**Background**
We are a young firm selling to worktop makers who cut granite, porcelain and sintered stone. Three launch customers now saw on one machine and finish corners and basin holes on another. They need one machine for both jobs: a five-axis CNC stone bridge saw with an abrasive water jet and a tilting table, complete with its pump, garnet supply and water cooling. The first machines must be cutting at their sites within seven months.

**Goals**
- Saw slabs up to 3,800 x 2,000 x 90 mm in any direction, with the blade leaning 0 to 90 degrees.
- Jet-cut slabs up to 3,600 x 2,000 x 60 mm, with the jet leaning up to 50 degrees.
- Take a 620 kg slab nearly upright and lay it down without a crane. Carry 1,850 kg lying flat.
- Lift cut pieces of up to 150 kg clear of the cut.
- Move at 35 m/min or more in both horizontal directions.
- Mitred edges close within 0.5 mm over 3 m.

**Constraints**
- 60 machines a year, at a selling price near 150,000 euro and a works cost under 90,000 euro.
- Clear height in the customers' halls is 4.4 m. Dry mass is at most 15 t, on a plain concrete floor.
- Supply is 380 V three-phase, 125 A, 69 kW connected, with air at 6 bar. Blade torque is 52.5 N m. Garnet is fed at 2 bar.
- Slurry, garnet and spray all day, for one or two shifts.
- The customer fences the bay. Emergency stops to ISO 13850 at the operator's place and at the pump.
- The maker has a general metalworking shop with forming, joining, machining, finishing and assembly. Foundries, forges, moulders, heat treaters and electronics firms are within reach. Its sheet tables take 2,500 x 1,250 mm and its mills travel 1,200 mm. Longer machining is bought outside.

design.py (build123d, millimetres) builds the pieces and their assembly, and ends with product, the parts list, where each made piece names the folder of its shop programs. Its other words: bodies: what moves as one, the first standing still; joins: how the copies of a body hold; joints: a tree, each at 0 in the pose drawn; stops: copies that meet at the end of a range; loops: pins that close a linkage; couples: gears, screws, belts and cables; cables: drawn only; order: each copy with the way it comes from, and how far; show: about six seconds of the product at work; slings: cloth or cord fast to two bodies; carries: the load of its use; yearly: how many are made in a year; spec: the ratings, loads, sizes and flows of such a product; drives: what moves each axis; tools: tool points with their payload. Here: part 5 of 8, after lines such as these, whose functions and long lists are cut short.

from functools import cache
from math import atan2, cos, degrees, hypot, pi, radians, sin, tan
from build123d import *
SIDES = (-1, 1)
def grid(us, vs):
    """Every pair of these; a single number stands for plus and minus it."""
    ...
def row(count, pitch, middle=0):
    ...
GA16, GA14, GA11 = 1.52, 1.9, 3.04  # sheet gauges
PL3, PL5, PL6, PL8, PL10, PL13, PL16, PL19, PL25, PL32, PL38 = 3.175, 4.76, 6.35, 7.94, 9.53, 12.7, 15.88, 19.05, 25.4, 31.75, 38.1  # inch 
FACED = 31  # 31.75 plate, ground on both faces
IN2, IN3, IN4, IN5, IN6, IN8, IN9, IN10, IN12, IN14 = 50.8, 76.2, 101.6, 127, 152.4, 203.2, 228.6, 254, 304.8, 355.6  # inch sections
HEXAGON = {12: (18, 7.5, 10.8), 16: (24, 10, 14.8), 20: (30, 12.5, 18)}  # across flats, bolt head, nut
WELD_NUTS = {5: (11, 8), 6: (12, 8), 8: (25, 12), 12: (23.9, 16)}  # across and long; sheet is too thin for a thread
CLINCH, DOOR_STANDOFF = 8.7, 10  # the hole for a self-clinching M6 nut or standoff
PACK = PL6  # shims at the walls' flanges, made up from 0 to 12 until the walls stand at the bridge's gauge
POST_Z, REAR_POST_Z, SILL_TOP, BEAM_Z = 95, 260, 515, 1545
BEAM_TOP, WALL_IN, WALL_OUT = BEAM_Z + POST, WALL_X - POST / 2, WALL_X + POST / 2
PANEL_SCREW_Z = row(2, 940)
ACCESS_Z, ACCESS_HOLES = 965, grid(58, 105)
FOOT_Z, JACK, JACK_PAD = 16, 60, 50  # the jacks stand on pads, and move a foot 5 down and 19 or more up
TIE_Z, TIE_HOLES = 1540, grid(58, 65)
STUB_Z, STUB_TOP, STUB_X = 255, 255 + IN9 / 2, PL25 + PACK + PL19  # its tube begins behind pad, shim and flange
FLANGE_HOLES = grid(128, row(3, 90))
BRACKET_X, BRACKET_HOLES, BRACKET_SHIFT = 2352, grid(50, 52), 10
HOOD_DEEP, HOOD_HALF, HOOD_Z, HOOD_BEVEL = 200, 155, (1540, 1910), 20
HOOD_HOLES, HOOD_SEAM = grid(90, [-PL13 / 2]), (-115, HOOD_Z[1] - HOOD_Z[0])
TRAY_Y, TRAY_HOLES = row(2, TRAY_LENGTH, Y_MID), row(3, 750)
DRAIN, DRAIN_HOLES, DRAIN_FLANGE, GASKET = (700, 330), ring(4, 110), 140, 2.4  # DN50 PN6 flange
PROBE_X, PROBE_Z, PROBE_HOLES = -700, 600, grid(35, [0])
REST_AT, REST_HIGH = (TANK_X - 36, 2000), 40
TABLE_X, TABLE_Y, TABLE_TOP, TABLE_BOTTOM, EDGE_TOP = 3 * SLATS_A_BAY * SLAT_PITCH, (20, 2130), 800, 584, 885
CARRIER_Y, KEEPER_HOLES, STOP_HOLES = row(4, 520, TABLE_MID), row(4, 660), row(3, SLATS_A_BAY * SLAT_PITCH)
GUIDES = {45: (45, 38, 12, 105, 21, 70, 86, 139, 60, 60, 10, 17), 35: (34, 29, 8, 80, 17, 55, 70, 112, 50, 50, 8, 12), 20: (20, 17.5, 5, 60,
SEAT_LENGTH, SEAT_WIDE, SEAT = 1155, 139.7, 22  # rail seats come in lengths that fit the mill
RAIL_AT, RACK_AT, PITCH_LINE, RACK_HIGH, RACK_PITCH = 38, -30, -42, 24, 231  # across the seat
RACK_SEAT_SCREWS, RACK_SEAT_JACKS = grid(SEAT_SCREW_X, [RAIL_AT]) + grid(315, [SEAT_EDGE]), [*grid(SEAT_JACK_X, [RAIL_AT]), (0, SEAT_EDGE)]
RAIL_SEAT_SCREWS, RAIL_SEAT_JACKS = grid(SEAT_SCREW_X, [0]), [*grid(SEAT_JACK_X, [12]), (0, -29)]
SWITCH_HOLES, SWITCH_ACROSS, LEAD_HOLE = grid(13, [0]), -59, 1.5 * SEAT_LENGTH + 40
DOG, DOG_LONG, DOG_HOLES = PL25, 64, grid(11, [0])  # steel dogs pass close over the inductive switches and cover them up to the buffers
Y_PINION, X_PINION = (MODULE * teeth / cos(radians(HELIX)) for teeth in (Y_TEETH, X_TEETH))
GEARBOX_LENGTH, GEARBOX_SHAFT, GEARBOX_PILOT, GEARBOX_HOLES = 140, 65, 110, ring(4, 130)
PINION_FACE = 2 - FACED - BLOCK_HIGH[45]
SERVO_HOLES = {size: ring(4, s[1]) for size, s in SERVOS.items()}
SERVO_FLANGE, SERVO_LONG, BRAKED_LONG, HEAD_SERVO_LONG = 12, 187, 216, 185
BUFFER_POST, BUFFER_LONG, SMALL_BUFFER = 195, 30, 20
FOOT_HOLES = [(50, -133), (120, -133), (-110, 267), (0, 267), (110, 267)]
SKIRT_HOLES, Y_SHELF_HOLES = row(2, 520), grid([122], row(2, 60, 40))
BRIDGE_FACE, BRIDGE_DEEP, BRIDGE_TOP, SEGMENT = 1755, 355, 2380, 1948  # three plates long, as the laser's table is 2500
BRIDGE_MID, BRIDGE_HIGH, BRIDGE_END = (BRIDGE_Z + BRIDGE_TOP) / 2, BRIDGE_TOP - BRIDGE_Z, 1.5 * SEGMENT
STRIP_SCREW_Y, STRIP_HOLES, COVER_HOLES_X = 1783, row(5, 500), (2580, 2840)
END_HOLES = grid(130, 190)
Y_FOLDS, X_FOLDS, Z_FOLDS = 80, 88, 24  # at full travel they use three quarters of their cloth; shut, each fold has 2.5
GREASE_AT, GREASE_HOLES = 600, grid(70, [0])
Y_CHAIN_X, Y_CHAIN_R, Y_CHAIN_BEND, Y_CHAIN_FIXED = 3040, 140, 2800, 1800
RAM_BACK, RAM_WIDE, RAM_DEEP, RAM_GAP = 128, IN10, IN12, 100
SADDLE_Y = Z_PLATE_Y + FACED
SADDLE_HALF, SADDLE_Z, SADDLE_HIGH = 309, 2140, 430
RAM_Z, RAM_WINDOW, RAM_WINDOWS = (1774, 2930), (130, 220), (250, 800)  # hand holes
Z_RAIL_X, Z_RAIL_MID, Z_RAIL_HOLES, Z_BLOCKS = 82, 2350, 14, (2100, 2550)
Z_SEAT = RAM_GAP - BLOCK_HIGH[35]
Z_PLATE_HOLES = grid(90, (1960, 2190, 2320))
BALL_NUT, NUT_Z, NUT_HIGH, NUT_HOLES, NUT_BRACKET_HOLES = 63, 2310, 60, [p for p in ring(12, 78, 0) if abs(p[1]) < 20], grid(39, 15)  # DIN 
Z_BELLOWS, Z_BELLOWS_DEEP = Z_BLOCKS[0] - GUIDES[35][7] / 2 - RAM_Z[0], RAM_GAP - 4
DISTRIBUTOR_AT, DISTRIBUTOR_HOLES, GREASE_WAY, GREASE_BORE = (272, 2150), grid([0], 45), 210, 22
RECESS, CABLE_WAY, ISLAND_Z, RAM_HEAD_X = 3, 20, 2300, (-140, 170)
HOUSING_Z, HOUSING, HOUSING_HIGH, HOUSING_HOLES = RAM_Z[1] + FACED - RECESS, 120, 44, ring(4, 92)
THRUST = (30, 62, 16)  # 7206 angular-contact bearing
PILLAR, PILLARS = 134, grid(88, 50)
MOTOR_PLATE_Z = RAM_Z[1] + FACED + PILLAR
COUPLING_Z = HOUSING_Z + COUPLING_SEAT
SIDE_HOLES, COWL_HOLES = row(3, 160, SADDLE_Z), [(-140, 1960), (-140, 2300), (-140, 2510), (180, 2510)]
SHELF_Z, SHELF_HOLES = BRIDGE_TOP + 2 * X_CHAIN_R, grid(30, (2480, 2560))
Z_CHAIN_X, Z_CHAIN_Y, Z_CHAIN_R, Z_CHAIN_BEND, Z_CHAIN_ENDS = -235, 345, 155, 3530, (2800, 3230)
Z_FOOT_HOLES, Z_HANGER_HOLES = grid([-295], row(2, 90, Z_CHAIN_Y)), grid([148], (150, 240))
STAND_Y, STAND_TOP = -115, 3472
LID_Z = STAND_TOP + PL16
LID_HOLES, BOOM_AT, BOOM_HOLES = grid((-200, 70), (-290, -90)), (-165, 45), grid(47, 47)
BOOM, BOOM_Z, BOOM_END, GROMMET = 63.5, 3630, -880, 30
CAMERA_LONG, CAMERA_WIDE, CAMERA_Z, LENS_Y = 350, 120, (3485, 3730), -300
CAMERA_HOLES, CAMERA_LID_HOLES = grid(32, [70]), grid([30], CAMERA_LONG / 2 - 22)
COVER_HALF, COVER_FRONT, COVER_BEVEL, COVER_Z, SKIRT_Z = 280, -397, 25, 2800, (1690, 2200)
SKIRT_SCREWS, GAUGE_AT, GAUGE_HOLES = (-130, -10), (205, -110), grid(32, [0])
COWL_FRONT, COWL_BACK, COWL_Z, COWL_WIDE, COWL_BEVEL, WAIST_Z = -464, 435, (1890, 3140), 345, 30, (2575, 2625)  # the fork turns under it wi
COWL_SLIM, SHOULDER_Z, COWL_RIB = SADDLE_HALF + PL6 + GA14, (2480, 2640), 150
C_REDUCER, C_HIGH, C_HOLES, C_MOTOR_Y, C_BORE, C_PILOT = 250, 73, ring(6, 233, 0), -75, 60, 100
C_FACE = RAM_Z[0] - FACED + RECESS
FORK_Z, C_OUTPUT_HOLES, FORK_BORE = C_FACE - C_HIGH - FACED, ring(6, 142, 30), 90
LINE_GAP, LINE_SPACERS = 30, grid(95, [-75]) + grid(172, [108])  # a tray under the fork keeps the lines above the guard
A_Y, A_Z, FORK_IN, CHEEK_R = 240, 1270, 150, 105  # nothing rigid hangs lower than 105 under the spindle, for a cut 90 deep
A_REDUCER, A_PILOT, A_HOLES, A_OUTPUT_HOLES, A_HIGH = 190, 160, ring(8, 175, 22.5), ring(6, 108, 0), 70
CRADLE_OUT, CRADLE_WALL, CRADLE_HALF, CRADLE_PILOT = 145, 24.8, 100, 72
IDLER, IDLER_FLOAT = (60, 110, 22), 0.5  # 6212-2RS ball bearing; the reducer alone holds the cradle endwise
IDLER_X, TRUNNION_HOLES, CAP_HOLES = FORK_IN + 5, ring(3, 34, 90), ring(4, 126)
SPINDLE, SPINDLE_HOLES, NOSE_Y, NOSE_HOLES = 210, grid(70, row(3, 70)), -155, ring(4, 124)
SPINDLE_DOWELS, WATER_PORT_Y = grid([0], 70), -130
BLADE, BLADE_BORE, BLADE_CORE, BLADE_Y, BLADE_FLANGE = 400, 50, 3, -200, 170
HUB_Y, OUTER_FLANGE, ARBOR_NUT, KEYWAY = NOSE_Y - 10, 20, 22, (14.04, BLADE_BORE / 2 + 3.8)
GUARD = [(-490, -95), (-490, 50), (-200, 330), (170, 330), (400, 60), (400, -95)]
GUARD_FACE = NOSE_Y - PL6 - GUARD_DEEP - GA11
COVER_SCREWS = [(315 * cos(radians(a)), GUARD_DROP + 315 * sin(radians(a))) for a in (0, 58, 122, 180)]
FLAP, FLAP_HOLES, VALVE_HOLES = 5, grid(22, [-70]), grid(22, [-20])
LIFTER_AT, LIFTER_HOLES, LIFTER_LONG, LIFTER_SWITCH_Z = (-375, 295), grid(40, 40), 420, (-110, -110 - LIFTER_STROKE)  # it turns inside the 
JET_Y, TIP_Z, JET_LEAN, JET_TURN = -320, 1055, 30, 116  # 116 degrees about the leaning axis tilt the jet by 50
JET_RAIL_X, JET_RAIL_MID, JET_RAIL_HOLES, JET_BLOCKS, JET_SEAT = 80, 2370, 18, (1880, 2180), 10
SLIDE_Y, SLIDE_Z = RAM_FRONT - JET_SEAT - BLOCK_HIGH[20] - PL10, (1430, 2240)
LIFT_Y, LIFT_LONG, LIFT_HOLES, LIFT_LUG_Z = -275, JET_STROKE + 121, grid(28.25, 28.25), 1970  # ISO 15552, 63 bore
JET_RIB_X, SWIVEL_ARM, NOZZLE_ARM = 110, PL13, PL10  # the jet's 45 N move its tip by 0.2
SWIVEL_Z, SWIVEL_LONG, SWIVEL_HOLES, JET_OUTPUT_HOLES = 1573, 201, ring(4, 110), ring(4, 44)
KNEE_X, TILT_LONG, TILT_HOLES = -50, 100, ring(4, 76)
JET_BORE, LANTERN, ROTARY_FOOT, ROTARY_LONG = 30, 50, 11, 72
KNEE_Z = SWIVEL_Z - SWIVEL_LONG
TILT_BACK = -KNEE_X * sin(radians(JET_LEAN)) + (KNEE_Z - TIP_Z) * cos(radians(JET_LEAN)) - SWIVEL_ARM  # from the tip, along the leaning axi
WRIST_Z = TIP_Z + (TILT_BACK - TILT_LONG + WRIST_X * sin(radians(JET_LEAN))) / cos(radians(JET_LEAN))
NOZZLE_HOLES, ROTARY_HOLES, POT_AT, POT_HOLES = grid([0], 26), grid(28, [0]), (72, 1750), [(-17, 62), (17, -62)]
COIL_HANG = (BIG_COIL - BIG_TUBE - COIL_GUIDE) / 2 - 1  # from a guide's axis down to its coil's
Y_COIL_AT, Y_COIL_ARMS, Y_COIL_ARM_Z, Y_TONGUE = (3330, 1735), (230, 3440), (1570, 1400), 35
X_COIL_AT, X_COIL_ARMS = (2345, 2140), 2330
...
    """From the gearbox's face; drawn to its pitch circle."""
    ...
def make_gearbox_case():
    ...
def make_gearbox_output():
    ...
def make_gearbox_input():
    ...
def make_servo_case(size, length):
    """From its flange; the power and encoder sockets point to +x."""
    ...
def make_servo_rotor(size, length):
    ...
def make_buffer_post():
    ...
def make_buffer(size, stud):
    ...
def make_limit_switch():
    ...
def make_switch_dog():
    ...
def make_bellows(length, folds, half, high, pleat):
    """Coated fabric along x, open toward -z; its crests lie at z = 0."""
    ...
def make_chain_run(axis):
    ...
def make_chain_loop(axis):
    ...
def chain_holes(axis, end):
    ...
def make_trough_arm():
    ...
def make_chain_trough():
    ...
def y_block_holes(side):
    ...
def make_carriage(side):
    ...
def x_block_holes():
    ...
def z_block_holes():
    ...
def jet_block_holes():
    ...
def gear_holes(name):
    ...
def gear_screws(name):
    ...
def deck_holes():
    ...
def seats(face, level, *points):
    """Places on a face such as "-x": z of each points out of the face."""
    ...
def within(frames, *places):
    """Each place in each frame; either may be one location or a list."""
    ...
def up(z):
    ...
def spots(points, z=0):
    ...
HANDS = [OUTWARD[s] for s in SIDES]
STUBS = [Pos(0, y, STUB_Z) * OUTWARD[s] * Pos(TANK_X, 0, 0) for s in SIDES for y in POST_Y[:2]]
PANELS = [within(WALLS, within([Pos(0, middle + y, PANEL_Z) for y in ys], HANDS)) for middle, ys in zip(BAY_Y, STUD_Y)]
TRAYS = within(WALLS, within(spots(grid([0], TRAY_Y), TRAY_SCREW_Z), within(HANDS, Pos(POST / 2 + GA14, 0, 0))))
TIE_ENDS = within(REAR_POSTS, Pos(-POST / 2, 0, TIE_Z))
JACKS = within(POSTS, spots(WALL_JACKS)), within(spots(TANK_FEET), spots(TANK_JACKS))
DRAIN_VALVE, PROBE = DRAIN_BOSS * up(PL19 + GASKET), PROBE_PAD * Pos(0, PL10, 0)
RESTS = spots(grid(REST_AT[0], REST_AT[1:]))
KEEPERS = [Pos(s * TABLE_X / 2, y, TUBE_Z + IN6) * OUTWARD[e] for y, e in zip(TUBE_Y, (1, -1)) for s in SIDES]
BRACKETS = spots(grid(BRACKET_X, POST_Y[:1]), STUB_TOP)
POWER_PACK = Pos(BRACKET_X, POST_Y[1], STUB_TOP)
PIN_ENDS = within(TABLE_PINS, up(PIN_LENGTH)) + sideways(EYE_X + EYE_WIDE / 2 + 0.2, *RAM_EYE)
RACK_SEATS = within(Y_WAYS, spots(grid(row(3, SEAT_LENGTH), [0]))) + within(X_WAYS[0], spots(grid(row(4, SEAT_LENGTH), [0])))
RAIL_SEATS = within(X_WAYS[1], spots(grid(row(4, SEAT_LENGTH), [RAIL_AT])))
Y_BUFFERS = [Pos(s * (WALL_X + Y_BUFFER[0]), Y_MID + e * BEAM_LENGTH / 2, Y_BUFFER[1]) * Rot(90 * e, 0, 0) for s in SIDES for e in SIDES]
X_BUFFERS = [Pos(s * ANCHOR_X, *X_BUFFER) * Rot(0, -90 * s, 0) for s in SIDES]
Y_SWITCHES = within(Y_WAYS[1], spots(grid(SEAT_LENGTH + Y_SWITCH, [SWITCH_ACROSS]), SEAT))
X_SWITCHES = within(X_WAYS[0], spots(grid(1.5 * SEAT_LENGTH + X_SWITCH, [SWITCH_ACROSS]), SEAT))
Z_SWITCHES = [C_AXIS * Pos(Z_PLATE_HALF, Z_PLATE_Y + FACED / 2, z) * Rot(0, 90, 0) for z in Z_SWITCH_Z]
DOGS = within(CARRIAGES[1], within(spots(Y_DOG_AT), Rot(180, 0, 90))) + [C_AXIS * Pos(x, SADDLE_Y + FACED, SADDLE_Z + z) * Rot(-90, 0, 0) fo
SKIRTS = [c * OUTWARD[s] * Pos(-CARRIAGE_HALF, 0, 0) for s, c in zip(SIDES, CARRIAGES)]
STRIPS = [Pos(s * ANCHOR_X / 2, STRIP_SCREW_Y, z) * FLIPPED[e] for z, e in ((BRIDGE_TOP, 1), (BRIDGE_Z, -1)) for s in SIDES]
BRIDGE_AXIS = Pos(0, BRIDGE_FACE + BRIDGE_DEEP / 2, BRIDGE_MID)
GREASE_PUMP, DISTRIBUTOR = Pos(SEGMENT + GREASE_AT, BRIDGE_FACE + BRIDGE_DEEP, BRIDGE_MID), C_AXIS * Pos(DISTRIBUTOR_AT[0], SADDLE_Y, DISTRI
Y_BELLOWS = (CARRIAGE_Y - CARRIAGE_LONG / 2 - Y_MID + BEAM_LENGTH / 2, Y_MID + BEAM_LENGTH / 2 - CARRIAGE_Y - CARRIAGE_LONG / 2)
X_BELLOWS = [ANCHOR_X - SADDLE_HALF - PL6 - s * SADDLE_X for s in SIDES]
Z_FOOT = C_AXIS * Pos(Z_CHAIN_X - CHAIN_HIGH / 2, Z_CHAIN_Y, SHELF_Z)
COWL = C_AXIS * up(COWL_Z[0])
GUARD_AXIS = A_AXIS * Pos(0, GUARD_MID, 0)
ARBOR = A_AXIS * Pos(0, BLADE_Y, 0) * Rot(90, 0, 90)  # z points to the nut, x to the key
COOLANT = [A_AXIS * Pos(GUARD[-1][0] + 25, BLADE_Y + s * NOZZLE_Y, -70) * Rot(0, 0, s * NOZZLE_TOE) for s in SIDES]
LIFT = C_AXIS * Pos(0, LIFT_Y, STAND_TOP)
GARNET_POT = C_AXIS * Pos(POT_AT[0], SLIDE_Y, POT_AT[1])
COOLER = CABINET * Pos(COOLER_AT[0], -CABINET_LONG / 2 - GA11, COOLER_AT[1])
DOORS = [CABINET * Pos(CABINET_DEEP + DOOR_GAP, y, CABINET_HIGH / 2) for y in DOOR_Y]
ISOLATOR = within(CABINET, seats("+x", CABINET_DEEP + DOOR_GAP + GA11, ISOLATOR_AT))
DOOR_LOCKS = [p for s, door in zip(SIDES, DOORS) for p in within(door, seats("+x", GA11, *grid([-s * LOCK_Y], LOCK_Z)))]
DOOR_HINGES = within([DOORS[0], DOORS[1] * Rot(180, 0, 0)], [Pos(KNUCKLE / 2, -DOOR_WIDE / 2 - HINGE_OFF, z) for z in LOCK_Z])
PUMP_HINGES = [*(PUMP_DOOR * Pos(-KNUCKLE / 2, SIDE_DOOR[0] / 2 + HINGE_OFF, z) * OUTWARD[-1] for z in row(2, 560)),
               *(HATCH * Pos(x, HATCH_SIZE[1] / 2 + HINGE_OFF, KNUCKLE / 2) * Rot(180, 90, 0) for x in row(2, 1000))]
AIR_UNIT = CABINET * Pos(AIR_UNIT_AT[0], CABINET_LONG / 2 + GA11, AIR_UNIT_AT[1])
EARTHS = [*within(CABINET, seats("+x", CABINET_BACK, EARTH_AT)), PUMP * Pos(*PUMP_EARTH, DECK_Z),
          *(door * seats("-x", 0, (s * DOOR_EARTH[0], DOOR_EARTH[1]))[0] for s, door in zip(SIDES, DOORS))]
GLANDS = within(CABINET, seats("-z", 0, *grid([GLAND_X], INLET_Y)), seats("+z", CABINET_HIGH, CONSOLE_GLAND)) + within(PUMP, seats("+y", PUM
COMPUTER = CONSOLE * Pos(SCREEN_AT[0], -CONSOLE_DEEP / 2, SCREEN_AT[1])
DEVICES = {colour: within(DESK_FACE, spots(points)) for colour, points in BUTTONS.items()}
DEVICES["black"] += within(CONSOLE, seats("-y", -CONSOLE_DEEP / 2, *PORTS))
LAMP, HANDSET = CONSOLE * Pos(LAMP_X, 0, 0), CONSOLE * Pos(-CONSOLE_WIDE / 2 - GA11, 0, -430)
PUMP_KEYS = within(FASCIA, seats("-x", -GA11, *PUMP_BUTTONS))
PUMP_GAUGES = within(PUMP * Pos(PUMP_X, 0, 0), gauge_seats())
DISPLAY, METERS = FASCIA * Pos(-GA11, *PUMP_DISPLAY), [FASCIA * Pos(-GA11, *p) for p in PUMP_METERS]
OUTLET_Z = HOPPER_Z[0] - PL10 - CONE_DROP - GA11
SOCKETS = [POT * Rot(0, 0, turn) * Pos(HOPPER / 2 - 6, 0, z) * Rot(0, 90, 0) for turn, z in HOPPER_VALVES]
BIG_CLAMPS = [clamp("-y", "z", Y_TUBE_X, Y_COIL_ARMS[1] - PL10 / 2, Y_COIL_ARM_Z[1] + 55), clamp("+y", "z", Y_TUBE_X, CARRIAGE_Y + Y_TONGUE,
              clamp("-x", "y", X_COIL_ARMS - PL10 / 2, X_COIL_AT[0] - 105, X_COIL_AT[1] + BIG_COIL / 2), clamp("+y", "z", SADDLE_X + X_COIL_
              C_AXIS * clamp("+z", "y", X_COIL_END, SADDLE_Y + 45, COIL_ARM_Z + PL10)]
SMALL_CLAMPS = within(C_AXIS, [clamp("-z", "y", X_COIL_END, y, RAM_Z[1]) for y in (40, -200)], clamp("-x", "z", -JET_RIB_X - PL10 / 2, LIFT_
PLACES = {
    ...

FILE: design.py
    "Nut bracket": [BALL_SCREW * up(NUT_Z)],
    "Ball nut": [BALL_SCREW * up(NUT_Z + NUT_HIGH / 2)],
    "Left cowl side": [COWL],
    "Right cowl side": [COWL],
    "Cowl apron": [COWL * Pos(0, COWL_FRONT, 0)],
    "Cowl rib": [COWL * Pos(0, COWL_FRONT, 0)],
    "Cowl face": [COWL * Pos(0, COWL_FRONT, 0)],
    "Cowl roof": [C_AXIS * up(COWL_Z[1])],
    "Cowl back": [C_AXIS * Pos(0, COWL_BACK, COWL_Z[1])],
    "Shield": [C_AXIS * Pos(0, COWL_FRONT, SHOULDER_Z[0])],
    # Ram
    "Ram tube": [C_AXIS * Pos(0, RAM_BACK - RAM_DEEP / 2, RAM_Z[0])],
    "Ram foot": [C_AXIS * up(RAM_Z[0] - FACED)],
    "Ram head": [C_AXIS * up(RAM_Z[1])],
    "Z seat": Z_WAYS,
    "Z rail": within(Z_WAYS, up(Z_SEAT)),
    "Jet seat": JET_WAYS,
    "Jet rail": within(JET_WAYS, up(JET_SEAT)),
    "Ball screw": [BALL_SCREW * up(HOUSING_Z)],
    "Thrust inner ring": within(BALL_SCREW, up(HOUSING_Z), up(HOUSING_Z + THRUST[2])),
    "Thrust outer ring": within(BALL_SCREW, up(HOUSING_Z), up(HOUSING_Z + THRUST[2])),
    "Bearing housing": [BALL_SCREW * up(HOUSING_Z)],
    "Lock nut": [BALL_SCREW * up(HOUSING_Z + 2 * THRUST[2])],
    "Coupling": [BALL_SCREW * up(COUPLING_Z)],
    "Pillar": within(BALL_SCREW, spots(PILLARS, RAM_Z[1] + FACED)),
    "Motor plate": [BALL_SCREW * up(MOTOR_PLATE_Z)],
    "Z gearbox": [Z_MOTOR],
    "Z gearbox output": [Z_MOTOR],
    "Z gearbox input": [Z_MOTOR],
    "Z servo": [Z_MOTOR * up(GEARBOX_LENGTH)],
    "Z servo rotor": [Z_MOTOR * up(GEARBOX_LENGTH)],
    "Z chain hanger": [Z_FOOT * Pos(2 * Z_CHAIN_R, -Z_CHAIN_Y, RAM_Z[1] + FACED - SHELF_Z)],
    "Stand": [C_AXIS * Pos(0, STAND_Y, RAM_Z[1] + FACED)],
    "Stand plate": [C_AXIS * up(STAND_TOP)],
    "Ram cover": [C_AXIS * up(COVER_Z)],
    "Ram lid": [C_AXIS * up(LID_Z)],
    "Ram skirt": [C_AXIS * up(SKIRT_Z[0])],
    "Laser gauge": [C_AXIS * Pos(*GAUGE_AT, RAM_Z[0])],
    **{name: [C_AXIS * Pos(*BOOM_AT, LID_Z + GA14)] for name in ("Boom foot", "Grommet")},
    "Boom post": [C_AXIS * Pos(*BOOM_AT, LID_Z + GA14 + PL8)],
    "Boom": [C_AXIS * Pos(*BOOM_AT, BOOM_Z + BOOM / 2)],
    "Camera tray": [CAMERA],
    "Camera": [CAMERA],
    "Camera cover": within(CAMERA * Pos(0, -CAMERA_LONG / 2, 0), HANDS),
    # Saw head
    "C reducer": [C_AXIS * up(C_FACE)],
    "C reducer output": [C_AXIS * up(C_FACE)],
    "C reducer input": [C_MOTOR],
    "A reducer": [A_DRIVE],
    "A reducer output": [A_DRIVE],
    "A reducer input": [A_DRIVE * up(A_HIGH)],
    "Head servo": [C_MOTOR, A_DRIVE * up(A_HIGH)],
    "Head servo rotor": [C_MOTOR, A_DRIVE * up(A_HIGH)],
    "Fork top": [C_AXIS * up(FORK_Z)],
    "Line spacer": within(C_AXIS, seats("-z", FORK_Z, *LINE_SPACERS)),
    "Line tray": [C_AXIS * up(FORK_Z - LINE_GAP)],
    "Drive cheek": [A_AXIS * Pos(FORK_IN, 0, 0)],
    "Bearing cheek": [A_AXIS * OUTWARD[-1] * Pos(FORK_IN, 0, 0)],
    "Driven side": [A_AXIS * Pos(CRADLE_OUT, 0, 0)],
    "Idle side": [A_AXIS * OUTWARD[-1] * Pos(CRADLE_OUT, 0, 0)],
    "Cradle top": [A_AXIS * up(SPINDLE / 2)],
    "Dowel": within(A_AXIS, spots(SPINDLE_DOWELS, SPINDLE / 2 - 12)),
    "Trunnion": [IDLE_END * up(CRADLE_OUT - RECESS)],
    "Idler inner ring": [IDLE_END * up(IDLER_X)],
    "Idler outer ring": [IDLE_END * up(IDLER_X)],
    "Bearing keeper": [IDLE_END * up(IDLER_X + IDLER[2])],
    "Bearing cap": [IDLE_END * up(FORK_IN + FACED)],
    "Spindle motor": [A_AXIS],
    "Spindle shaft": [A_AXIS],
    "Inner flange": [ARBOR * up(-BLADE_CORE / 2) * Rot(180, 0, 0)],
    "Blade": [ARBOR],
    "Outer flange": [ARBOR * up(BLADE_CORE / 2)],
    "Arbor nut": [ARBOR * up(BLADE_CORE / 2 + OUTER_FLANGE)],
    "Arbor plug": [ARBOR * up(BLADE_CORE / 2 + OUTER_FLANGE + ARBOR_NUT + 4)],
    "Guard back": [A_AXIS * Pos(0, NOSE_Y, 0)],
    "Guard band": [GUARD_AXIS],
    "Guard front": [A_AXIS * Pos(0, GUARD_FACE, 0)],
    "Guard cover": [A_AXIS * Pos(0, GUARD_FACE, 0)],
    "Captive screw": within(A_AXIS, seats("-y", GUARD_FACE - GA14, *COVER_SCREWS)),
    "Splash flap": [GUARD_AXIS * Pos(GUARD[0][0], 0, 0)],
    "Flap strip": [GUARD_AXIS * Pos(GUARD[0][0] - FLAP, 0, 0)],
    "Coolant valve": [GUARD_AXIS * Pos(GUARD[-1][0], 0, 0)],
    "Coolant hose": COOLANT,
    "Coolant tip": within(COOLANT, Pos(-190, 0, -45) * Rot(0, -90, 0)),
    "Lifter cylinder": [LIFTER],
    "Lifter rod": [LIFTER],
    "Vacuum pad": [LIFTER * up(-LIFTER_LONG - 15)],
    "Vacuum ejector": [LIFTER * Pos(55, 0, -75) * OUTWARD[-1]],
    # Jet
    "Jet block": within(JET_WAYS, [Pos(z - JET_RAIL_MID, 0, JET_SEAT) for z in JET_BLOCKS]),
    "Jet slide": [C_AXIS * Pos(0, SLIDE_Y, SLIDE_Z[0])],
    "Jet shelf": [JET * up(SWIVEL_Z)],
    "Jet rib": within(C_AXIS, spots(grid(JET_RIB_X, [SLIDE_Y]), SWIVEL_Z + PL13)),
    "Lift lug": [C_AXIS * Pos(0, LIFT_Y, LIFT_LUG_Z)],
    "Lift barrel": [LIFT],
    "Lift rod": [LIFT],
    "Swivel actuator": [JET * up(SWIVEL_Z)],
    "Swivel output": [JET * up(KNEE_Z)],
    "Swivel arm": [JET * up(KNEE_Z)],
    "Tilt actuator": [TILT_AXIS * up(TILT_BACK)],
    "Tilt output": [TILT_AXIS * up(TILT_BACK - TILT_LONG)],
    "Nozzle arm": [JET * up(WRIST_Z)],
    "Cutting head": [JET * up(TIP_Z)],
    "Rotary joint": [JET * up(SWIVEL_Z + PL13)],
    "Tilt joint": [TILT_AXIS * up(TILT_BACK + SWIVEL_ARM)],
    "Lift nut": within(C_AXIS, seats("-z", LIFT_LUG_Z - PL13, (0, LIFT_Y))),
    "Garnet pot": [GARNET_POT],
    # High-pressure line
    "Front coil arm": [Pos(WALL_OUT, Y_COIL_ARMS[0], Y_COIL_ARM_Z[0])],
    "Rear coil arm": [Pos(WALL_OUT, Y_COIL_ARMS[1], Y_COIL_ARM_Z[1])],
    "Y coil guide": [Pos(Y_COIL_AT[0], sum(Y_COIL_ARMS) / 2, Y_COIL_AT[1] + COIL_HANG) * Rot(0, 0, 90)],
    "Bridge coil arm": spots(grid(X_COIL_ARMS, [BRIDGE_FACE + BRIDGE_DEEP]), X_COIL_AT[1] + COIL_HANG),
    "X coil guide": [Pos(0, X_COIL_AT[0], X_COIL_AT[1] + COIL_HANG)],
    "Saddle coil arm": [C_AXIS * Pos(X_COIL_END, SADDLE_Y + PL6, COIL_ARM_Z)],
    "Ram coil arm": [C_AXIS * up(RAM_Z[1])],
    "Big clamp": BIG_CLAMPS,
    "Small clamp": SMALL_CLAMPS,
    # Cabinet
    "Cabinet back": [CABINET],
    "Cabinet floor": [CABINET],
    "Cabinet roof": [CABINET * up(CABINET_HIGH) * Rot(180, 0, 0)],
    "Cooler end": [CABINET * Pos(0, -CABINET_LONG / 2, 0)],
    "Plain end": [CABINET * Pos(0, CABINET_LONG / 2 + GA11, 0)],
    "Door post": [CABINET * Pos(CABINET_DEEP, 0, CABINET_HIGH / 2)],
    "Door jamb": [CABINET * Pos(CABINET_DEEP, y, CABINET_HIGH / 2) for y in row(2, CABINET_LONG - 2 * DOOR_EDGE)],
    "Door seal": DOORS,
    "Isolator door": DOORS[:1],
    "Cabinet door": DOORS[1:],
    "Door rib": within(DOORS, [up(z) for z in DOOR_RIB_Z]),
    "Door hinge": DOOR_HINGES,
    "Hinge sleeve": DOOR_HINGES + PUMP_HINGES,
    "Door lock": DOOR_LOCKS,
    "Isolator": ISOLATOR,
    "Isolator nut": within(ISOLATOR, up(-GA11) * Rot(180, 0, 0)),
    "Cable entry": [Pos(Y_CHAIN_X, CABINET_Y + OUTLET_Y, CABINET_Z + CABINET_HIGH)],
    "Air conditioner": [COOLER],
    "Air unit": [AIR_UNIT],
    **{name: [CABINET * Pos(CABINET_BACK, y, z) for y, z in gear[3]] for name, gear in GEAR.items() if gear[3]},
    "Valve island": [C_AXIS * Pos(RAM_WIDE / 2, RAM_BACK - RAM_DEEP / 2, ISLAND_Z)],
    "Standoff": within(BOARD, spots(BOARD_HOLES)),
    "Valve board": [BOARD * up(STANDOFF)],
    "Gland": GLANDS,
    "Gland insert": [GLANDS[k] for k in (2, 3, 4, 5, 7, 8, 10)],
    "Gland nut": within(GLANDS, up(-GA11) * Rot(180, 0, 0)),
    # Console
    "Swing post": [Pos(*SWING_AT, SWING_Z)],
    "Swing arm": [SWING],
    "Console front": [CONSOLE],
    "Console floor": [CONSOLE * up(-CONSOLE_HIGH)],
    "Console side": within(CONSOLE, spots(grid(CONSOLE_WIDE / 2 + GA11 / 2, [0]))),
    "Console back": [CONSOLE * Pos(0, CONSOLE_DEEP / 2, 0)],
    "Panel computer": [COMPUTER],
    "Screen": [COMPUTER],
    **{f"{colour.capitalize()} button": places for colour, places in DEVICES.items()},
    "Button nut": within([LAMP, *(place for places in DEVICES.values() for place in places), *PUMP_KEYS, *PUMP_GAUGES], up(-GA11) * Rot(180, 0, 0)),
    "Lamp stem": [LAMP],
    "Lamp lens": [LAMP],
    "Keyboard": [CONSOLE * Pos(-90, -195, DESK[2][1])],
    "Mouse": [CONSOLE * Pos(230, -195, DESK[2][1])],
    "Handset": [HANDSET],
    "Handset magnet": [HANDSET * Rot(0, -90, 0)],
    # Pump
    "Pump long beam": within(PUMP, spots(grid([0], (BASE_Y[0] + IN4 / 2, BASE_Y[1] - IN4 / 2)), PUMP_FOOT + IN6 / 2)),
    "Pump side beam": within(PUMP, spots(grid(BASE_X - IN4 / 2, [sum(BASE_Y) / 2]), PUMP_FOOT + IN6 / 2)),
    "Pump foot": within(PUMP, spots(grid(BASE_X - IN4 / 2, (BASE_Y[0] + IN6 / 2, BASE_Y[1] - IN6 / 2)))),
    "Pump deck": [PUMP * up(DECK_Z)],
    "Pump left side": [PUMP_SIDE],
    "Pump right side": [PUMP * Pos(PUMP_X, 0, 0)],
    "Pump front": [PUMP],
    "Pump back": [PUMP * Pos(0, PUMP_Y, 0)],
    "Pump corner": [PUMP * up((PUMP_SILL + PUMP_HIGH - GA11) / 2) * FLIPPED[s] for s in SIDES],
    "Pump roof": [PUMP],
    "Pump door": [PUMP_DOOR],
    "Pump fascia": [FASCIA],
    "Pump display": [DISPLAY],
    "Pump meter": METERS,
    "Pump start button": PUMP_KEYS[:1],
    "Pump stop button": PUMP_KEYS[1:],
    "Pump gauge": PUMP_GAUGES,
    "Hatch": [HATCH],
    "Pump hinge": PUMP_HINGES,
    "Left strut rod": [HATCH * Pos(-STRUT_X, 0, 0)],
    "Right strut rod": [HATCH * Pos(STRUT_X, 0, 0)],
    "Strut barrel": within(HATCH, spots(grid(STRUT_X, [0]))),
    "Window": [HATCH],
    "Handle": [HATCH * Pos(0, HANDLE_HOLES[0][1], GA11)],
    "Latch": within(HATCH, spots(HATCH_LATCHES, GA11)) + [PUMP_DOOR * Pos(-GA11, *SIDE_LATCH) * Rot(0, -90, 90)],
    **{name: [PUMP * Pos(x, y, DECK_Z)] for name, (x, y, _, _) in UNITS.items()},
    "Intensifier": [OIL_TANK * Pos(*INTENSIFIER_AT, 0)],
    "Damper": [OIL_TANK * Pos(*DAMPER_AT, 0)],
    "Water filters": [PUMP * Pos(*FILTER_AT, DECK_Z)],
    # Hopper
    "Hopper shell": [POT * up(HOPPER_Z[0])],
    "Hopper floor": [POT * up(HOPPER_Z[0] - PL10)],
    "Hopper top": [POT * up(HOPPER_Z[1])],
    "Filling valve": [POT * up(HOPPER_Z[1])],
    "Hopper cone": [POT * up(HOPPER_Z[0] - PL10)],
    "Hopper outlet": [POT * up(OUTLET_Z)],
    "Hopper leg": within(LEGS, Pos((LEG_TOP_R + LEG_FOOT_R) / 2, 0, LEG_FOOT_Z + LEG_DROP / 2) * Rot(0, -LEG_SPLAY, 180)),
    "Castor plate": within(LEGS, Pos(LEG_FOOT_R, 0, CASTOR_HIGH)),
    "Castor": within(LEGS, Pos(LEG_FOOT_R + CASTOR_AT, 0, 0)),
    "Hopper lid": [POT * up(HOPPER_Z[1] + PL10)],
    "Air valve": within(SOCKETS[:2], up(WELD_NUTS[12][1])) + [POT * up(OUTLET_Z - 20) * Rot(180, 0, 0)],
    "Safety valve": within(SOCKETS[2], up(WELD_NUTS[12][1])),
    "Regulator bracket": [REGULATOR],
    "Regulator": [REGULATOR * Pos(24, 0, 0)],
    "Regulator bowl": within(REGULATOR, spots(grid([58], 38), -62)),
    # Cooling tower
    "Tower basin": [TOWER],
    "Tower mesh": within(TOWER, [Rot(0, 0, turn) for turn in range(0, 360, 30)]),
    "Tower pipe": [TOWER],
    "Tower fill": [TOWER],
    "Tower shell": [TOWER],
    "Fan bridge": [TOWER * up(TOWER_HIGH)],
    "Fan motor": [TOWER * up(TOWER_HIGH + 6)],
    "Fan": [TOWER * up(TOWER_HIGH + 6)],
}

STANDARDS = {"Cap screw": "ISO4762", "Button screw": "ISO7380", "Countersunk screw": "ISO10642", "Bolt": "ISO4017", "Set screw": "ISO4026", "Nut": "ISO4032", "Clinch nut": "CLINCH", "Clinch standoff": "STANDOFF"}
CAP, BUTTON_HEAD, SUNK, BOLT, SET, NUT, CLINCH_NUT, CLINCH_STANDOFF, WELD_NUT = *STANDARDS, "Weld nut"


def rail_screws(rails, size, count):
    return within(rails, spots(rail_holes(size, count), GUIDES[size][4]))


def rack_screws(racks, lengths):
    return within(racks, spots(grid(row(5 * lengths, RACK_PITCH), [RACK_AT]), RACK_HIGH - 9))


def chain_screws(frame, axis, end):
    return within(frame, spots(chain_holes(axis, end), 2 * CHAINS[axis][0] * end + 4))


# Each use: kind, thread, length, places. Cap screws are of class 12.9, and stainless in the wet; all that ride on a moving axis are set with threadlocker
FASTENERS = {
    "Wall jack": (BOLT, 16, JACK, within(JACKS[0], up(PL10 + JACK))),
    "Wall jack nut": (NUT, 16, 0, within(JACKS[0], up(FOOT_Z + PL16))),
    "Tank jack": (BOLT, 20, JACK, within(JACKS[1], up(PL10 + JACK))),
    "Tank jack nut": (NUT, 20, 0, within(JACKS[1], up(FOOT_Z + PL16))),
    "Flange screw": (CAP, 16, 45, within(STUBS, seats("+x", STUB_X, *FLANGE_HOLES))),
    "Tie screw": (CAP, 12, 40, within(TIE_ENDS, seats("-x", -PACK - PL19, *TIE_HOLES))),
    "Panel screw": (BUTTON_HEAD, 6, 10, within(PANELS[0] + PANELS[1], seats("+x", IN6 / 2 + GA16, *grid([0], PANEL_SCREW_Z)))),
    "Access screw": (BUTTON_HEAD, 6, 12, within(PLACES["Access plate"], seats("-x", -GA11, *ACCESS_HOLES))),
    "Hood screw": (BUTTON_HEAD, 6, 12, within(BEAM_ENDS, spots(HOOD_HOLES, HOOD_Z[1]))),
    "Tray screw": (BUTTON_HEAD, 6, 12, within(TRAYS, seats("+x", 0, *grid(TRAY_HOLES, [0])))),
    "Drain screw": (CAP, 12, 30, within(DRAIN_VALVE, spots(DRAIN_HOLES, 14))),
    "Probe screw": (CAP, 6, 16, within(PROBE, seats("+y", 8, *PROBE_HOLES))),
    "Keeper screw": (SUNK, 8, 20, within(KEEPERS, spots(grid(KEEPER_HOLES, [0]), PL6))),
    "Rest bolt": (BOLT, 16, 60, within(RESTS, up(EDGE_TOP - PL13 - HEXAGON[16][1]))),
    "Rest nut": (NUT, 16, 0, within(PLACES["Table rest"], up(REST_HIGH))),

    "Bracket screw": (CAP, 12, 30, within(BRACKETS, spots(BRACKET_HOLES, PL13))),
    "Pin screw": (CAP, 12, 25, within(PIN_ENDS, up(PL6))),
    "Power pack screw": (CAP, 12, 25, within(POWER_PACK, spots(BRACKET_HOLES, 10))),
    "Rack seat jack": (SET, 8, 20, within(RACK_SEATS, spots(RACK_SEAT_JACKS, 20))),
    "Rail seat jack": (SET, 8, 20, within(RAIL_SEATS, spots(RAIL_SEAT_JACKS, 20))),
    "Rack seat screw": (CAP, 8, 25, within(RACK_SEATS, spots(RACK_SEAT_SCREWS, SEAT - 9))),
    "Rail seat screw": (CAP, 8, 25, within(RAIL_SEATS, spots(RAIL_SEAT_SCREWS, SEAT - 9))),
    "Y rail screw": (CAP, 12, 35, rail_screws(PLACES["Y rail"], 45, 33)),
    "X rail screw": (CAP, 12, 35, rail_screws(PLACES["X rail"], 45, 44)),
    "Z rail screw": (CAP, 8, 30, rail_screws(PLACES["Z rail"], 35, Z_RAIL_HOLES)),
    "Jet rail screw": (CAP, 5, 16, rail_screws(PLACES["Jet rail"], 20, JET_RAIL_HOLES)),
    "Y rack screw": (CAP, 8, 30, rack_screws(PLACES["Y rack"], 3)),
    "X rack screw": (CAP, 8, 30, rack_screws(PLACES["X rack"], 4)),
    "Y block screw": (CAP, 10, 35, [p for s, c in zip(SIDES, CARRIAGES) for p in within(c, spots(y_block_holes(s), FACED - 11))]),
    "X block screw": (CAP, 10, 35, within(C_AXIS, seats("-y", SADDLE_Y + 11, *x_block_holes()))),
    "Z block screw": (CAP, 8, 30, within(C_AXIS, seats("+y", SADDLE_Y - 9, *z_block_holes()))),
    "Jet block screw": (CAP, 5, 14, within(C_AXIS, seats("-y", SLIDE_Y, *jet_block_holes()))),
    "Y gearbox screw": (CAP, 8, 35, within(Y_DRIVES, seats("-z", 9 - FACED, *GEARBOX_HOLES))),
    "X gearbox screw": (CAP, 8, 35, within(X_MOTOR, seats("-z", 9 - FACED, *GEARBOX_HOLES))),
    "Z gearbox screw": (CAP, 8, 35, within(Z_MOTOR, seats("-z", -PL19, *GEARBOX_HOLES))),
    "Pinion screw": (CAP, 12, 45, within([*Y_DRIVES, X_MOTOR], seats("-z", PINION_FACE + 13))),
    "Y servo screw": (CAP, 8, 30, within(PLACES["Servo"][:2], spots(SERVO_HOLES[130], SERVO_FLANGE))),
    "X servo screw": (CAP, 8, 30, within(PLACES["Servo"][2], spots(SERVO_HOLES[130], SERVO_FLANGE))),
    "Z servo screw": (CAP, 8, 30, within(PLACES["Z servo"], spots(SERVO_HOLES[130], SERVO_FLANGE))),
    "C servo screw": (CAP, 6, 20, within(C_MOTOR, spots(SERVO_HOLES[80], SERVO_FLANGE))),
    "A servo screw": (CAP, 6, 20, within(A_DRIVE, spots(SERVO_HOLES[80], A_HIGH + SERVO_FLANGE))),
    "Buffer screw": (CAP, 10, 35, within(Y_BUFFERS + X_BUFFERS, seats("-z", -PL13))),
    "Y switch screw": (CAP, 5, 20, within(Y_SWITCHES, spots(SWITCH_HOLES, 10))),
    "X switch screw": (CAP, 5, 20, within(X_SWITCHES, spots(SWITCH_HOLES, 10))),
    "Z switch screw": (CAP, 5, 16, within(Z_SWITCHES, spots(SWITCH_HOLES, 10))),
    "Dog screw": (CAP, 8, 30, within(DOGS, spots(DOG_HOLES, DOG - 9))),
    "Y run screw": (BUTTON_HEAD, 6, 12, chain_screws(Y_CHAIN, "y", 0)),
    "Y loop screw": (BUTTON_HEAD, 6, 10, chain_screws(Y_CHAIN, "y", 1)),
    "X run screw": (CAP, 6, 16, chain_screws(X_CHAIN, "x", 0)),
    "X loop screw": (BUTTON_HEAD, 6, 10, chain_screws(X_CHAIN, "x", 1)),
    "Z run screw": (CAP, 6, 16, chain_screws(Z_CHAIN, "z", 0)),
    "Z loop screw": (CAP, 6, 16, chain_screws(Z_CHAIN, "z", 1)),
    "Carriage skirt screw": (BUTTON_HEAD, 6, 12, within(SKIRTS, seats("-x", -GA11, *grid(SKIRT_HOLES, [FACED / 2])))),
    "Y shelf screw": (CAP, 8, 25, within(CARRIAGES[1], seats("-z", -PL6, *Y_SHELF_HOLES))),
    "Foot screw": (CAP, 12, 45, [p for s, c in zip(SIDES, CARRIAGES) for p in within(c, spots(handed(FOOT_HOLES, s), FACED + PL25))]),
    "Strip screw": (BUTTON_HEAD, 6, 12, within(STRIPS, spots(grid(STRIP_HOLES, [0]), GA14))),
    "End cover screw": (BUTTON_HEAD, 6, 12, [Pos(s * x, STRIP_SCREW_Y, BRIDGE_TOP + GA14) for s in SIDES for x in COVER_HOLES_X]),
    "End plate screw": (BUTTON_HEAD, 6, 12, within(within(BRIDGE_AXIS, HANDS), seats("+x", BRIDGE_END + GA11, *END_HOLES))),
    "Grease pump screw": (CAP, 8, 20, within(GREASE_PUMP, seats("+y", 8, *GREASE_HOLES))),
    "Distributor screw": (CAP, 5, 20, within(DISTRIBUTOR, seats("-y", -10, *DISTRIBUTOR_HOLES))),
    "Z plate screw": (CAP, 12, 40, within(C_AXIS, seats("+y", SADDLE_Y + FACED - 13, *Z_PLATE_HOLES))),
    "Nut bracket screw": (CAP, 10, 35, within(C_AXIS, seats("+y", SADDLE_Y - 11, *shifted(NUT_BRACKET_HOLES, v=NUT_Z)))),
    "Ball nut screw": (CAP, 8, 30, within(PLACES["Ball nut"], spots(NUT_HOLES, 14))),
    "Saddle side screw": (SUNK, 8, 20, [p for s in SIDES for p in within(C_AXIS, seats("-x" if s < 0 else "+x", s * (SADDLE_HALF + PL6), *grid([SADDLE_Y + FACED / 2], SIDE_HOLES)))]),
    "Shelf screw": (CAP, 8, 25, within(C_AXIS, seats("+y", SADDLE_Y + PL6, *SHELF_HOLES))),
    "Chain foot screw": (BUTTON_HEAD, 6, 10, within(C_AXIS, spots(Z_FOOT_HOLES, SHELF_Z + GA11))),
    "Cowl screw": (BUTTON_HEAD, 6, 10, [p for s in SIDES for p in within(C_AXIS, seats("-x" if s < 0 else "+x", s * COWL_SLIM, *COWL_HOLES))]),
    "Housing screw": (CAP, 8, 60, within(BALL_SCREW, spots(HOUSING_HOLES, HOUSING_Z + HOUSING_HIGH))),
    "Pillar stud": (SET, 10, 40, within(PLACES["Pillar"], up(20))),
    "Pillar screw": (CAP, 10, 35, within(BALL_SCREW, spots(PILLARS, MOTOR_PLATE_Z + PL19))),
    "Hanger screw": (CAP, 8, 20, within(C_AXIS, spots(Z_HANGER_HOLES, RAM_Z[1] + FACED + PL5))),
    "Lid screw": (BUTTON_HEAD, 6, 12, within(C_AXIS, spots(LID_HOLES, LID_Z + GA14))),
    "Ram skirt screw": (BUTTON_HEAD, 6, 12, [p for s in SIDES for p in within(C_AXIS, seats("-x" if s < 0 else "+x", s * COVER_HALF, *grid(SKIRT_SCREWS, [RAM_Z[0] - FACED / 2])))]),
    "Gauge screw": (CAP, 5, 16, within(PLACES["Laser gauge"], spots(GAUGE_HOLES, 6))),
    "Boom screw": (CAP, 8, 25, within(PLACES["Boom foot"], spots(BOOM_HOLES, PL8))),
    "Camera screw": (BUTTON_HEAD, 5, 12, within(CAMERA, seats("-y", -CAMERA_LONG, *CAMERA_HOLES))),
    "Camera cover screw": (BUTTON_HEAD, 5, 12, within(PLACES["Camera cover"], spots(CAMERA_LID_HOLES, CAMERA_Z[1] - CAMERA_Z[0]))),
    "C reducer screw": (CAP, 10, 40, within(C_AXIS, seats("-z", C_FACE - 28, *C_HOLES))),
    "Fork screw": (CAP, 12, 40, within(C_AXIS, seats("-z", FORK_Z + 13, *C_OUTPUT_HOLES))),
    "Line tray screw": (BUTTON_HEAD, 6, 12, within(PLACES["Line spacer"], up(LINE_GAP + GA11))),
    "A reducer screw": (CAP, 8, 45, within(A_DRIVE, spots(A_HOLES, 20))),
    "Cradle screw": (CAP, 12, 45, within(A_AXIS, seats("-x", CRADLE_OUT - CRADLE_WALL, *swapped(A_OUTPUT_HOLES)))),
    "Trunnion screw": (CAP, 10, 60, within(IDLE_END, spots(TRUNNION_HOLES, IDLER_X + IDLER[2] + PL6))),
    "Bearing cap screw": (CAP, 6, 25, within(IDLE_END, spots(CAP_HOLES, FORK_IN + FACED + 10))),
    "Spindle screw": (CAP, 12, 45, within(A_AXIS, spots(SPINDLE_HOLES, SPINDLE / 2 + CRADLE_WALL))),
    "Guard screw": (CAP, 8, 20, within(A_AXIS, seats("-y", NOSE_Y - PL6, *NOSE_HOLES))),
    "Flap screw": (CAP, 5, 20, within(PLACES["Flap strip"], seats("-x", -GA11, *FLAP_HOLES))),
    "Coolant valve screw": (CAP, 5, 20, within(PLACES["Coolant valve"], seats("+x", 8, *VALVE_HOLES))),
    "Lifter screw": (CAP, 8, 35, within(LIFTER, spots(LIFTER_HOLES, FACED - 9))),
    "Ejector screw": (CAP, 5, 16, within(PLACES["Vacuum ejector"], seats("-x", -8, *grid(25, [0])))),
    "Lift screw": (CAP, 8, 30, within(PLACES["Lift barrel"], spots(LIFT_HOLES, PL16))),
    "Swivel screw": (CAP, 6, 25, within(JET, spots(SWIVEL_HOLES, SWIVEL_Z + PL13))),
    "Swivel arm screw": (CAP, 5, 20, within(JET, seats("-z", KNEE_Z - SWIVEL_ARM, *JET_OUTPUT_HOLES))),
    "Tilt screw": (CAP, 6, 25, within(TILT_AXIS, spots(TILT_HOLES, TILT_BACK + SWIVEL_ARM))),
    "Nozzle arm screw": (CAP, 5, 20, within(TILT_AXIS, seats("-z", TILT_BACK - TILT_LONG - NOZZLE_ARM, *JET_OUTPUT_HOLES))),
    "Cutting head screw": (CAP, 5, 16, within(JET, spots(NOZZLE_HOLES, WRIST_Z + 8))),
    "Rotary joint screw": (CAP, 5, 20, within(PLACES["Rotary joint"], spots(ROTARY_HOLES, ROTARY_FOOT))),
    "Tilt joint screw": (CAP, 5, 20, within(PLACES["Tilt joint"], spots(ROTARY_HOLES, ROTARY_FOOT))),
    "Garnet pot screw": (CAP, 5, 14, within(GARNET_POT, seats("-y", -6, *POT_HOLES))),
    "Cabinet screw": (CAP, 12, 25, within(CABINET, seats("+x", CABINET_BACK, *CABINET_HOLES))),
    "Gear screw": (CAP, 5, 10, within(CABINET, seats("+x", CABINET_BACK + 4, *(p for name in GEAR for p in gear_screws(name))))),
    "Island screw": (CAP, 5, 16, within(PLACES["Valve island"], seats("+x", 4, *gear_holes("Valve island")))),
    "Board screw": (CAP, 3, 6, within(BOARD, spots(BOARD_HOLES, STANDOFF + 1.6))),
    "Earth screw": (CAP, 8, 10, within(EARTHS, up(WELD_NUTS[8][1]))),
    "Cooler screw": (BUTTON_HEAD, 6, 12, within(COOLER, seats("+y", GA11, *COOLER_HOLES))),
    "Air unit screw": (BUTTON_HEAD, 6, 12, within(AIR_UNIT, seats("-y", -GA11, *AIR_UNIT_HOLES))),
    "Swing screw": (CAP, 10, 35, seats("+x", WALL_OUT + 15, *shifted(SWING_HOLES, SWING_AT[1], SWING_FOOT_Z))),
    "Console screw": (BUTTON_HEAD, 6, 12, within(CONSOLE, seats("-z", -GA11, *HANGER_HOLES))),
    "Computer screw": (CAP, 4, 10, within(COMPUTER, seats("+y", GA11, *SCREEN_HOLES))),
    "Console back screw": (BUTTON_HEAD, 5, 12, within(PLACES["Console back"], seats("+y", GA14, *BACK_HOLES))),
    "Deck screw": (CAP, 12, 30, within(PUMP, spots(deck_holes(), DECK_Z + UNIT_FOOT))),
    "Pump hood screw": (BUTTON_HEAD, 6, 10, within(PUMP, seats("-x", -PUMP_X, *BASE_HOLES), seats("+x", PUMP_X, *BASE_HOLES))),
    "Intensifier screw": (CAP, 12, 30, within(OIL_TANK, spots(shifted(INTENSIFIER_HOLES, *INTENSIFIER_AT) + shifted(DAMPER_HOLES, *DAMPER_AT), 12))),
    "Pump panel screw": (BUTTON_HEAD, 6, 12, within(FASCIA, seats("-x", -GA11, *DISPLAY_HOLES))),
    "Instrument screw": (CAP, 4, 10, within(DISPLAY, seats("+x", GA11, *grid(106, [0]))) + within(METERS, seats("+x", GA11, *grid([0], 42)))),
    "Handle screw": (BUTTON_HEAD, 6, 12, within(HATCH, seats("-z", 0, *HANDLE_HOLES))),
    "Regulator screw": (CAP, 5, 16, within(PLACES["Regulator"], seats("+x", 5, *REGULATOR_HOLES))),
}


def behind_sheet(kind, d, places, grip):
    return kind, d, 0, within(places, up(-grip) * Rot(180, 0, 0))


def nuts_for(kind, grips):
    return {use.replace("screw", "nut"): behind_sheet(kind, FASTENERS[use][1], FASTENERS[use][3], grip) for use, grip in grips.items()}


FASTENERS |= {
    **nuts_for(WELD_NUT, {"Z run screw": 4 + GA11, "Z loop screw": 4 + PL5, "Camera cover screw": GA14 + GA11, "Flap screw": FLAP + 2 * GA11, "Coolant valve screw": 8 + GA11,
                          "Console back screw": GA14 + GA11, "Regulator screw": 5 + GA11}),
    **nuts_for(CLINCH_NUT, {"Y run screw": 4 + GA11, "Pump panel screw": 2 * GA11}),
    "Cover nut": behind_sheet(WELD_NUT, 6, PLACES["Captive screw"], GA14 + GA11),
    "Latch nut": behind_sheet(CLINCH_NUT, 6, PLACES["Latch"], 2 * GA11),
    "Post standoff": (CLINCH_STANDOFF, 6, DOOR_STANDOFF, within(DOOR_LOCKS, up(-GA11 - DOOR_STANDOFF))),
    "Earth nut": (WELD_NUT, 8, 0, EARTHS),
    "Hopper nut": (WELD_NUT, 12, 0, SOCKETS),
}
COPIES, HARDWARE = {name: [f"{name}-{k + 1}" for k in range(len(places))] for name, places in PLACES.items()}, {}
for use, (kind, thread, length, places) in FASTENERS.items():
    size = f"{kind} M{thread}" + f"x{length}" * (length > 0)
    HARDWARE[size] = (kind, thread, length)
    COPIES[use] = [f"{size}-{len(PLACES.setdefault(size, [])) + k + 1}" for k in range(len(places))]
    PLACES[size] += places
    COPIES[size] = COPIES.get(size, []) + COPIES[use]


def copies(name, piece):
    return [place * piece for place in PLACES[name]]


def fasteners(name):
    kind, d, length = HARDWARE[name]
    make = {CAP: make_screw, BUTTON_HEAD: make_button_screw, SUNK: make_countersunk_screw, BOLT: make_bolt, SET: make_set_screw, NUT: make_nut,
            CLINCH_NUT: make_clinch_nut, CLINCH_STANDOFF: make_clinch_standoff, WELD_NUT: make_weld_nut}
    return copies(name, make[kind](d, length) if length else make[kind](d))


if __name__ == "__main__":
    assembly = Compound(children=[
        *copies("Post", make_post()),  # Post
        *copies("Cabinet post", make_cabinet_post()),  # Cabinet post
        *copies("Rear post", make_rear_post()),  # Rear post
        *copies("Left beam", make_top_beam(-1)),  # Left beam
        *copies("Right beam", make_top_beam(1)),  # Right beam
        *copies("Front sill", make_sill(0)),  # Front sill
        *copies("Rear sill", make_sill(1)),  # Rear sill
        *copies("Stud", make_stud()),  # Stud
        *copies("Front panel", make_wall_panel(0)),  # Front panel
        *copies("Rear panel", make_wall_panel(1)),  # Rear panel
        *copies("Access plate", make_access_plate()),  # Access plate
        *copies("Post cap", make_post_cap()),  # Post cap
        *copies("Short leg", make_wall_leg(POST_Z)),  # Short leg
        *copies("Long leg", make_wall_leg(REAR_POST_Z)),  # Long leg
        *copies("Wall foot", make_wall_foot()),  # Wall foot
        *copies("Jack pad", make_jack_pad()),  # Jack pad
        *copies("Stub", make_stub()),  # Stub
        *copies("Stub flange", make_stub_flange()),  # Stub flange
        *copies("Stub shim", make_stub_flange(PACK)),  # Stub shim
        *copies("Lifting lug", make_lifting_lug()),  # Lifting lug
        *copies("Beam end", make_beam_end()),  # Beam end
        *copies("Hood", make_hood()),  # Hood
        *copies("Hood side", make_hood_side()),  # Hood side
        *copies("Hood face", make_hood_face()),  # Hood face
        *copies("Bellows tray", make_bellows_tray()),  # Bellows tray
        *copies("Rear tie", make_rear_tie()),  # Rear tie
        *copies("Tie flange", make_tie_flange()),  # Tie flange
        *copies("Tie shim", make_tie_flange(PACK)),  # Tie shim
        *copies("Trough arm", make_trough_arm()),  # Trough arm
        *copies("Chain trough", make_chain_trough()),  # Chain trough
        *copies("Bearer", make_bearer()),  # Bearer
        *copies("Cross bearer", make_cross_bearer()),  # Cross bearer
        *copies("Tank leg", make_tank_leg()),  # Tank leg
        *copies("Tank foot", make_tank_foot()),  # Tank foot
        *copies("Tank floor", make_tank_floor()),  # Tank floor
        *copies("Wear plate", make_wear_plate()),  # Wear plate
        *copies("Tank wall", make_tank_wall()),  # Tank wall
        *copies("Drain wall", make_drain_wall()),  # Drain wall
        *copies("Tank side", make_tank_side()),  # Tank side
        *copies("Tank pad", make_tank_pad()),  # Tank pad
        *copies("Table rest", make_table_rest()),  # Table rest
        *copies("Rest rib", make_rest_rib()),  # Rest rib
        *copies("Drain boss", make_drain_boss()),  # Drain boss
        *copies("Drain gasket", make_drain_gasket()),  # Drain gasket
        *copies("Overflow", make_overflow()),  # Overflow
        *copies("Probe pad", make_probe_pad()),  # Probe pad
        *copies("Drain valve", make_drain_valve()),  # Drain valve
        *copies("Blade probe", make_blade_probe()),  # Blade probe
        *copies("Table tube", make_table_tube()),  # Table tube
        *copies("Table side", make_table_side()),  # Table side
        *copies("Table edge", make_table_edge()),  # Table edge
        *copies("Edge bar", make_edge_bar()),  # Edge bar
        *copies("Spine", make_spine()),  # Spine
        *copies("Carrier", make_carrier()),  # Carrier
        *copies("Divider", make_divider()),  # Divider
        *copies("Slat", make_slat()),  # Slat
        *copies("Slat cap", make_slat_cap()),  # Slat cap
        *copies("Slat keeper", make_slat_keeper()),  # Slat keeper
        *copies("Slab stop", make_slab_stop()),  # Slab stop
        *copies("Hinge arm", make_hinge_arm()),  # Hinge arm
        *copies("Hinge bush", make_hinge_bush()),  # Hinge bush
        *copies("Stub axle", make_stub_axle()),  # Stub axle
        *copies("Hinge base", make_hinge_base()),  # Hinge base
        *copies("Hinge cheek", make_hinge_cheek()),  # Hinge cheek
        *copies("Table pin", make_table_pin()),  # Table pin
        *copies("Pin keeper", make_pin_keeper()),  # Pin keeper
        *copies("Tilt barrel", make_tilt_barrel()),  # Tilt barrel
        *copies("Tilt rod", make_tilt_rod()),  # Tilt rod
        *copies("Power pack", make_power_pack()),  # Power pack
        *copies("Rack seat", make_rack_seat()),  # Rack seat
        *copies("Rack seat grout", make_grout(SEAT_WIDE, RACK_SEAT_SCREWS + RACK_SEAT_JACKS)),  # Rack seat grout
        *copies("Rail seat", make_rail_seat()),  # Rail seat
        *copies("Rail seat grout", make_grout(IN3, RAIL_SEAT_SCREWS + RAIL_SEAT_JACKS)),  # Rail seat grout
        *copies("Y rail", make_rail(45, 33)),  # Y rail
        *copies("Y block", make_guide_block(45)),  # Y block
        *copies("Y rack", make_rack(3)),  # Y rack
        *copies("Y pinion", make_pinion(Y_PINION)),  # Y pinion
        *copies("Y gearbox", make_gearbox_case()),  # Y gearbox
        *copies("Y gearbox output", make_gearbox_output()),  # Y gearbox output
        *copies("Y gearbox input", make_gearbox_input()),  # Y gearbox input
        *copies("X rail", make_rail(45, 44)),  # X rail
        *copies("X block", make_guide_block(45)),  # X block
        *copies("X rack", make_rack(4)),  # X rack
        *copies("X pinion", make_pinion(X_PINION)),  # X pinion
        *copies("X gearbox", make_gearbox_case()),  # X gearbox
        *copies("X gearbox output", make_gearbox_output()),  # X gearbox output
        *copies("X gearbox input", make_gearbox_input()),  # X gearbox input
        *copies("Servo", make_servo_case(130, SERVO_LONG)),  # Servo
        *copies("Servo rotor", make_servo_rotor(130, SERVO_LONG)),  # Servo rotor
        *copies("Buffer post", make_buffer_post()),  # Buffer post
        *copies("Buffer", make_buffer(BUFFER_LONG, 10)),  # Buffer
        *copies("Z buffer", make_buffer(SMALL_BUFFER, 6)),  # Z buffer
        *copies("Proximity switch", make_limit_switch()),  # Proximity switch
        *copies("Switch dog", make_switch_dog()),  # Switch dog
        *copies("Limit switch", make_limit_switch()),  # Limit switch
        *copies("Front bellows", make_bellows(Y_BELLOWS[0], Y_FOLDS, 130, 150, 24)),  # Front bellows
        *copies("Rear bellows", make_bellows(Y_BELLOWS[1], Y_FOLDS, 130, 150, 24)),  # Rear bellows
        *copies("Left bellows", make_bellows(X_BELLOWS[0], X_FOLDS, BRIDGE_HIGH / 2 - 4, 49, 30)),  # Left bellows
        *copies("Right bellows", make_bellows(X_BELLOWS[1], X_FOLDS, BRIDGE_HIGH / 2 - 4, 49, 30)),  # Right bellows
        *copies("Z bellows", make_bellows(Z_BELLOWS, Z_FOLDS, 45, Z_BELLOWS_DEEP - 2, 15)),  # Z bellows
        *copies("Y chain run", make_chain_run("y")),  # Y chain run
        *copies("Y chain loop", make_chain_loop("y")),  # Y chain loop
        *copies("X chain run", make_chain_run("x")),  # X chain run
        *copies("X chain loop", make_chain_loop("x")),  # X chain loop
        *copies("Z chain run", make_chain_run("z")),  # Z chain run
        *copies("Z chain loop", make_chain_loop("z")),  # Z chain loop
        *copies("Left carriage", make_carriage(-1)),  # Left carriage
        *copies("Right carriage", make_carriage(1)),  # Right carriage
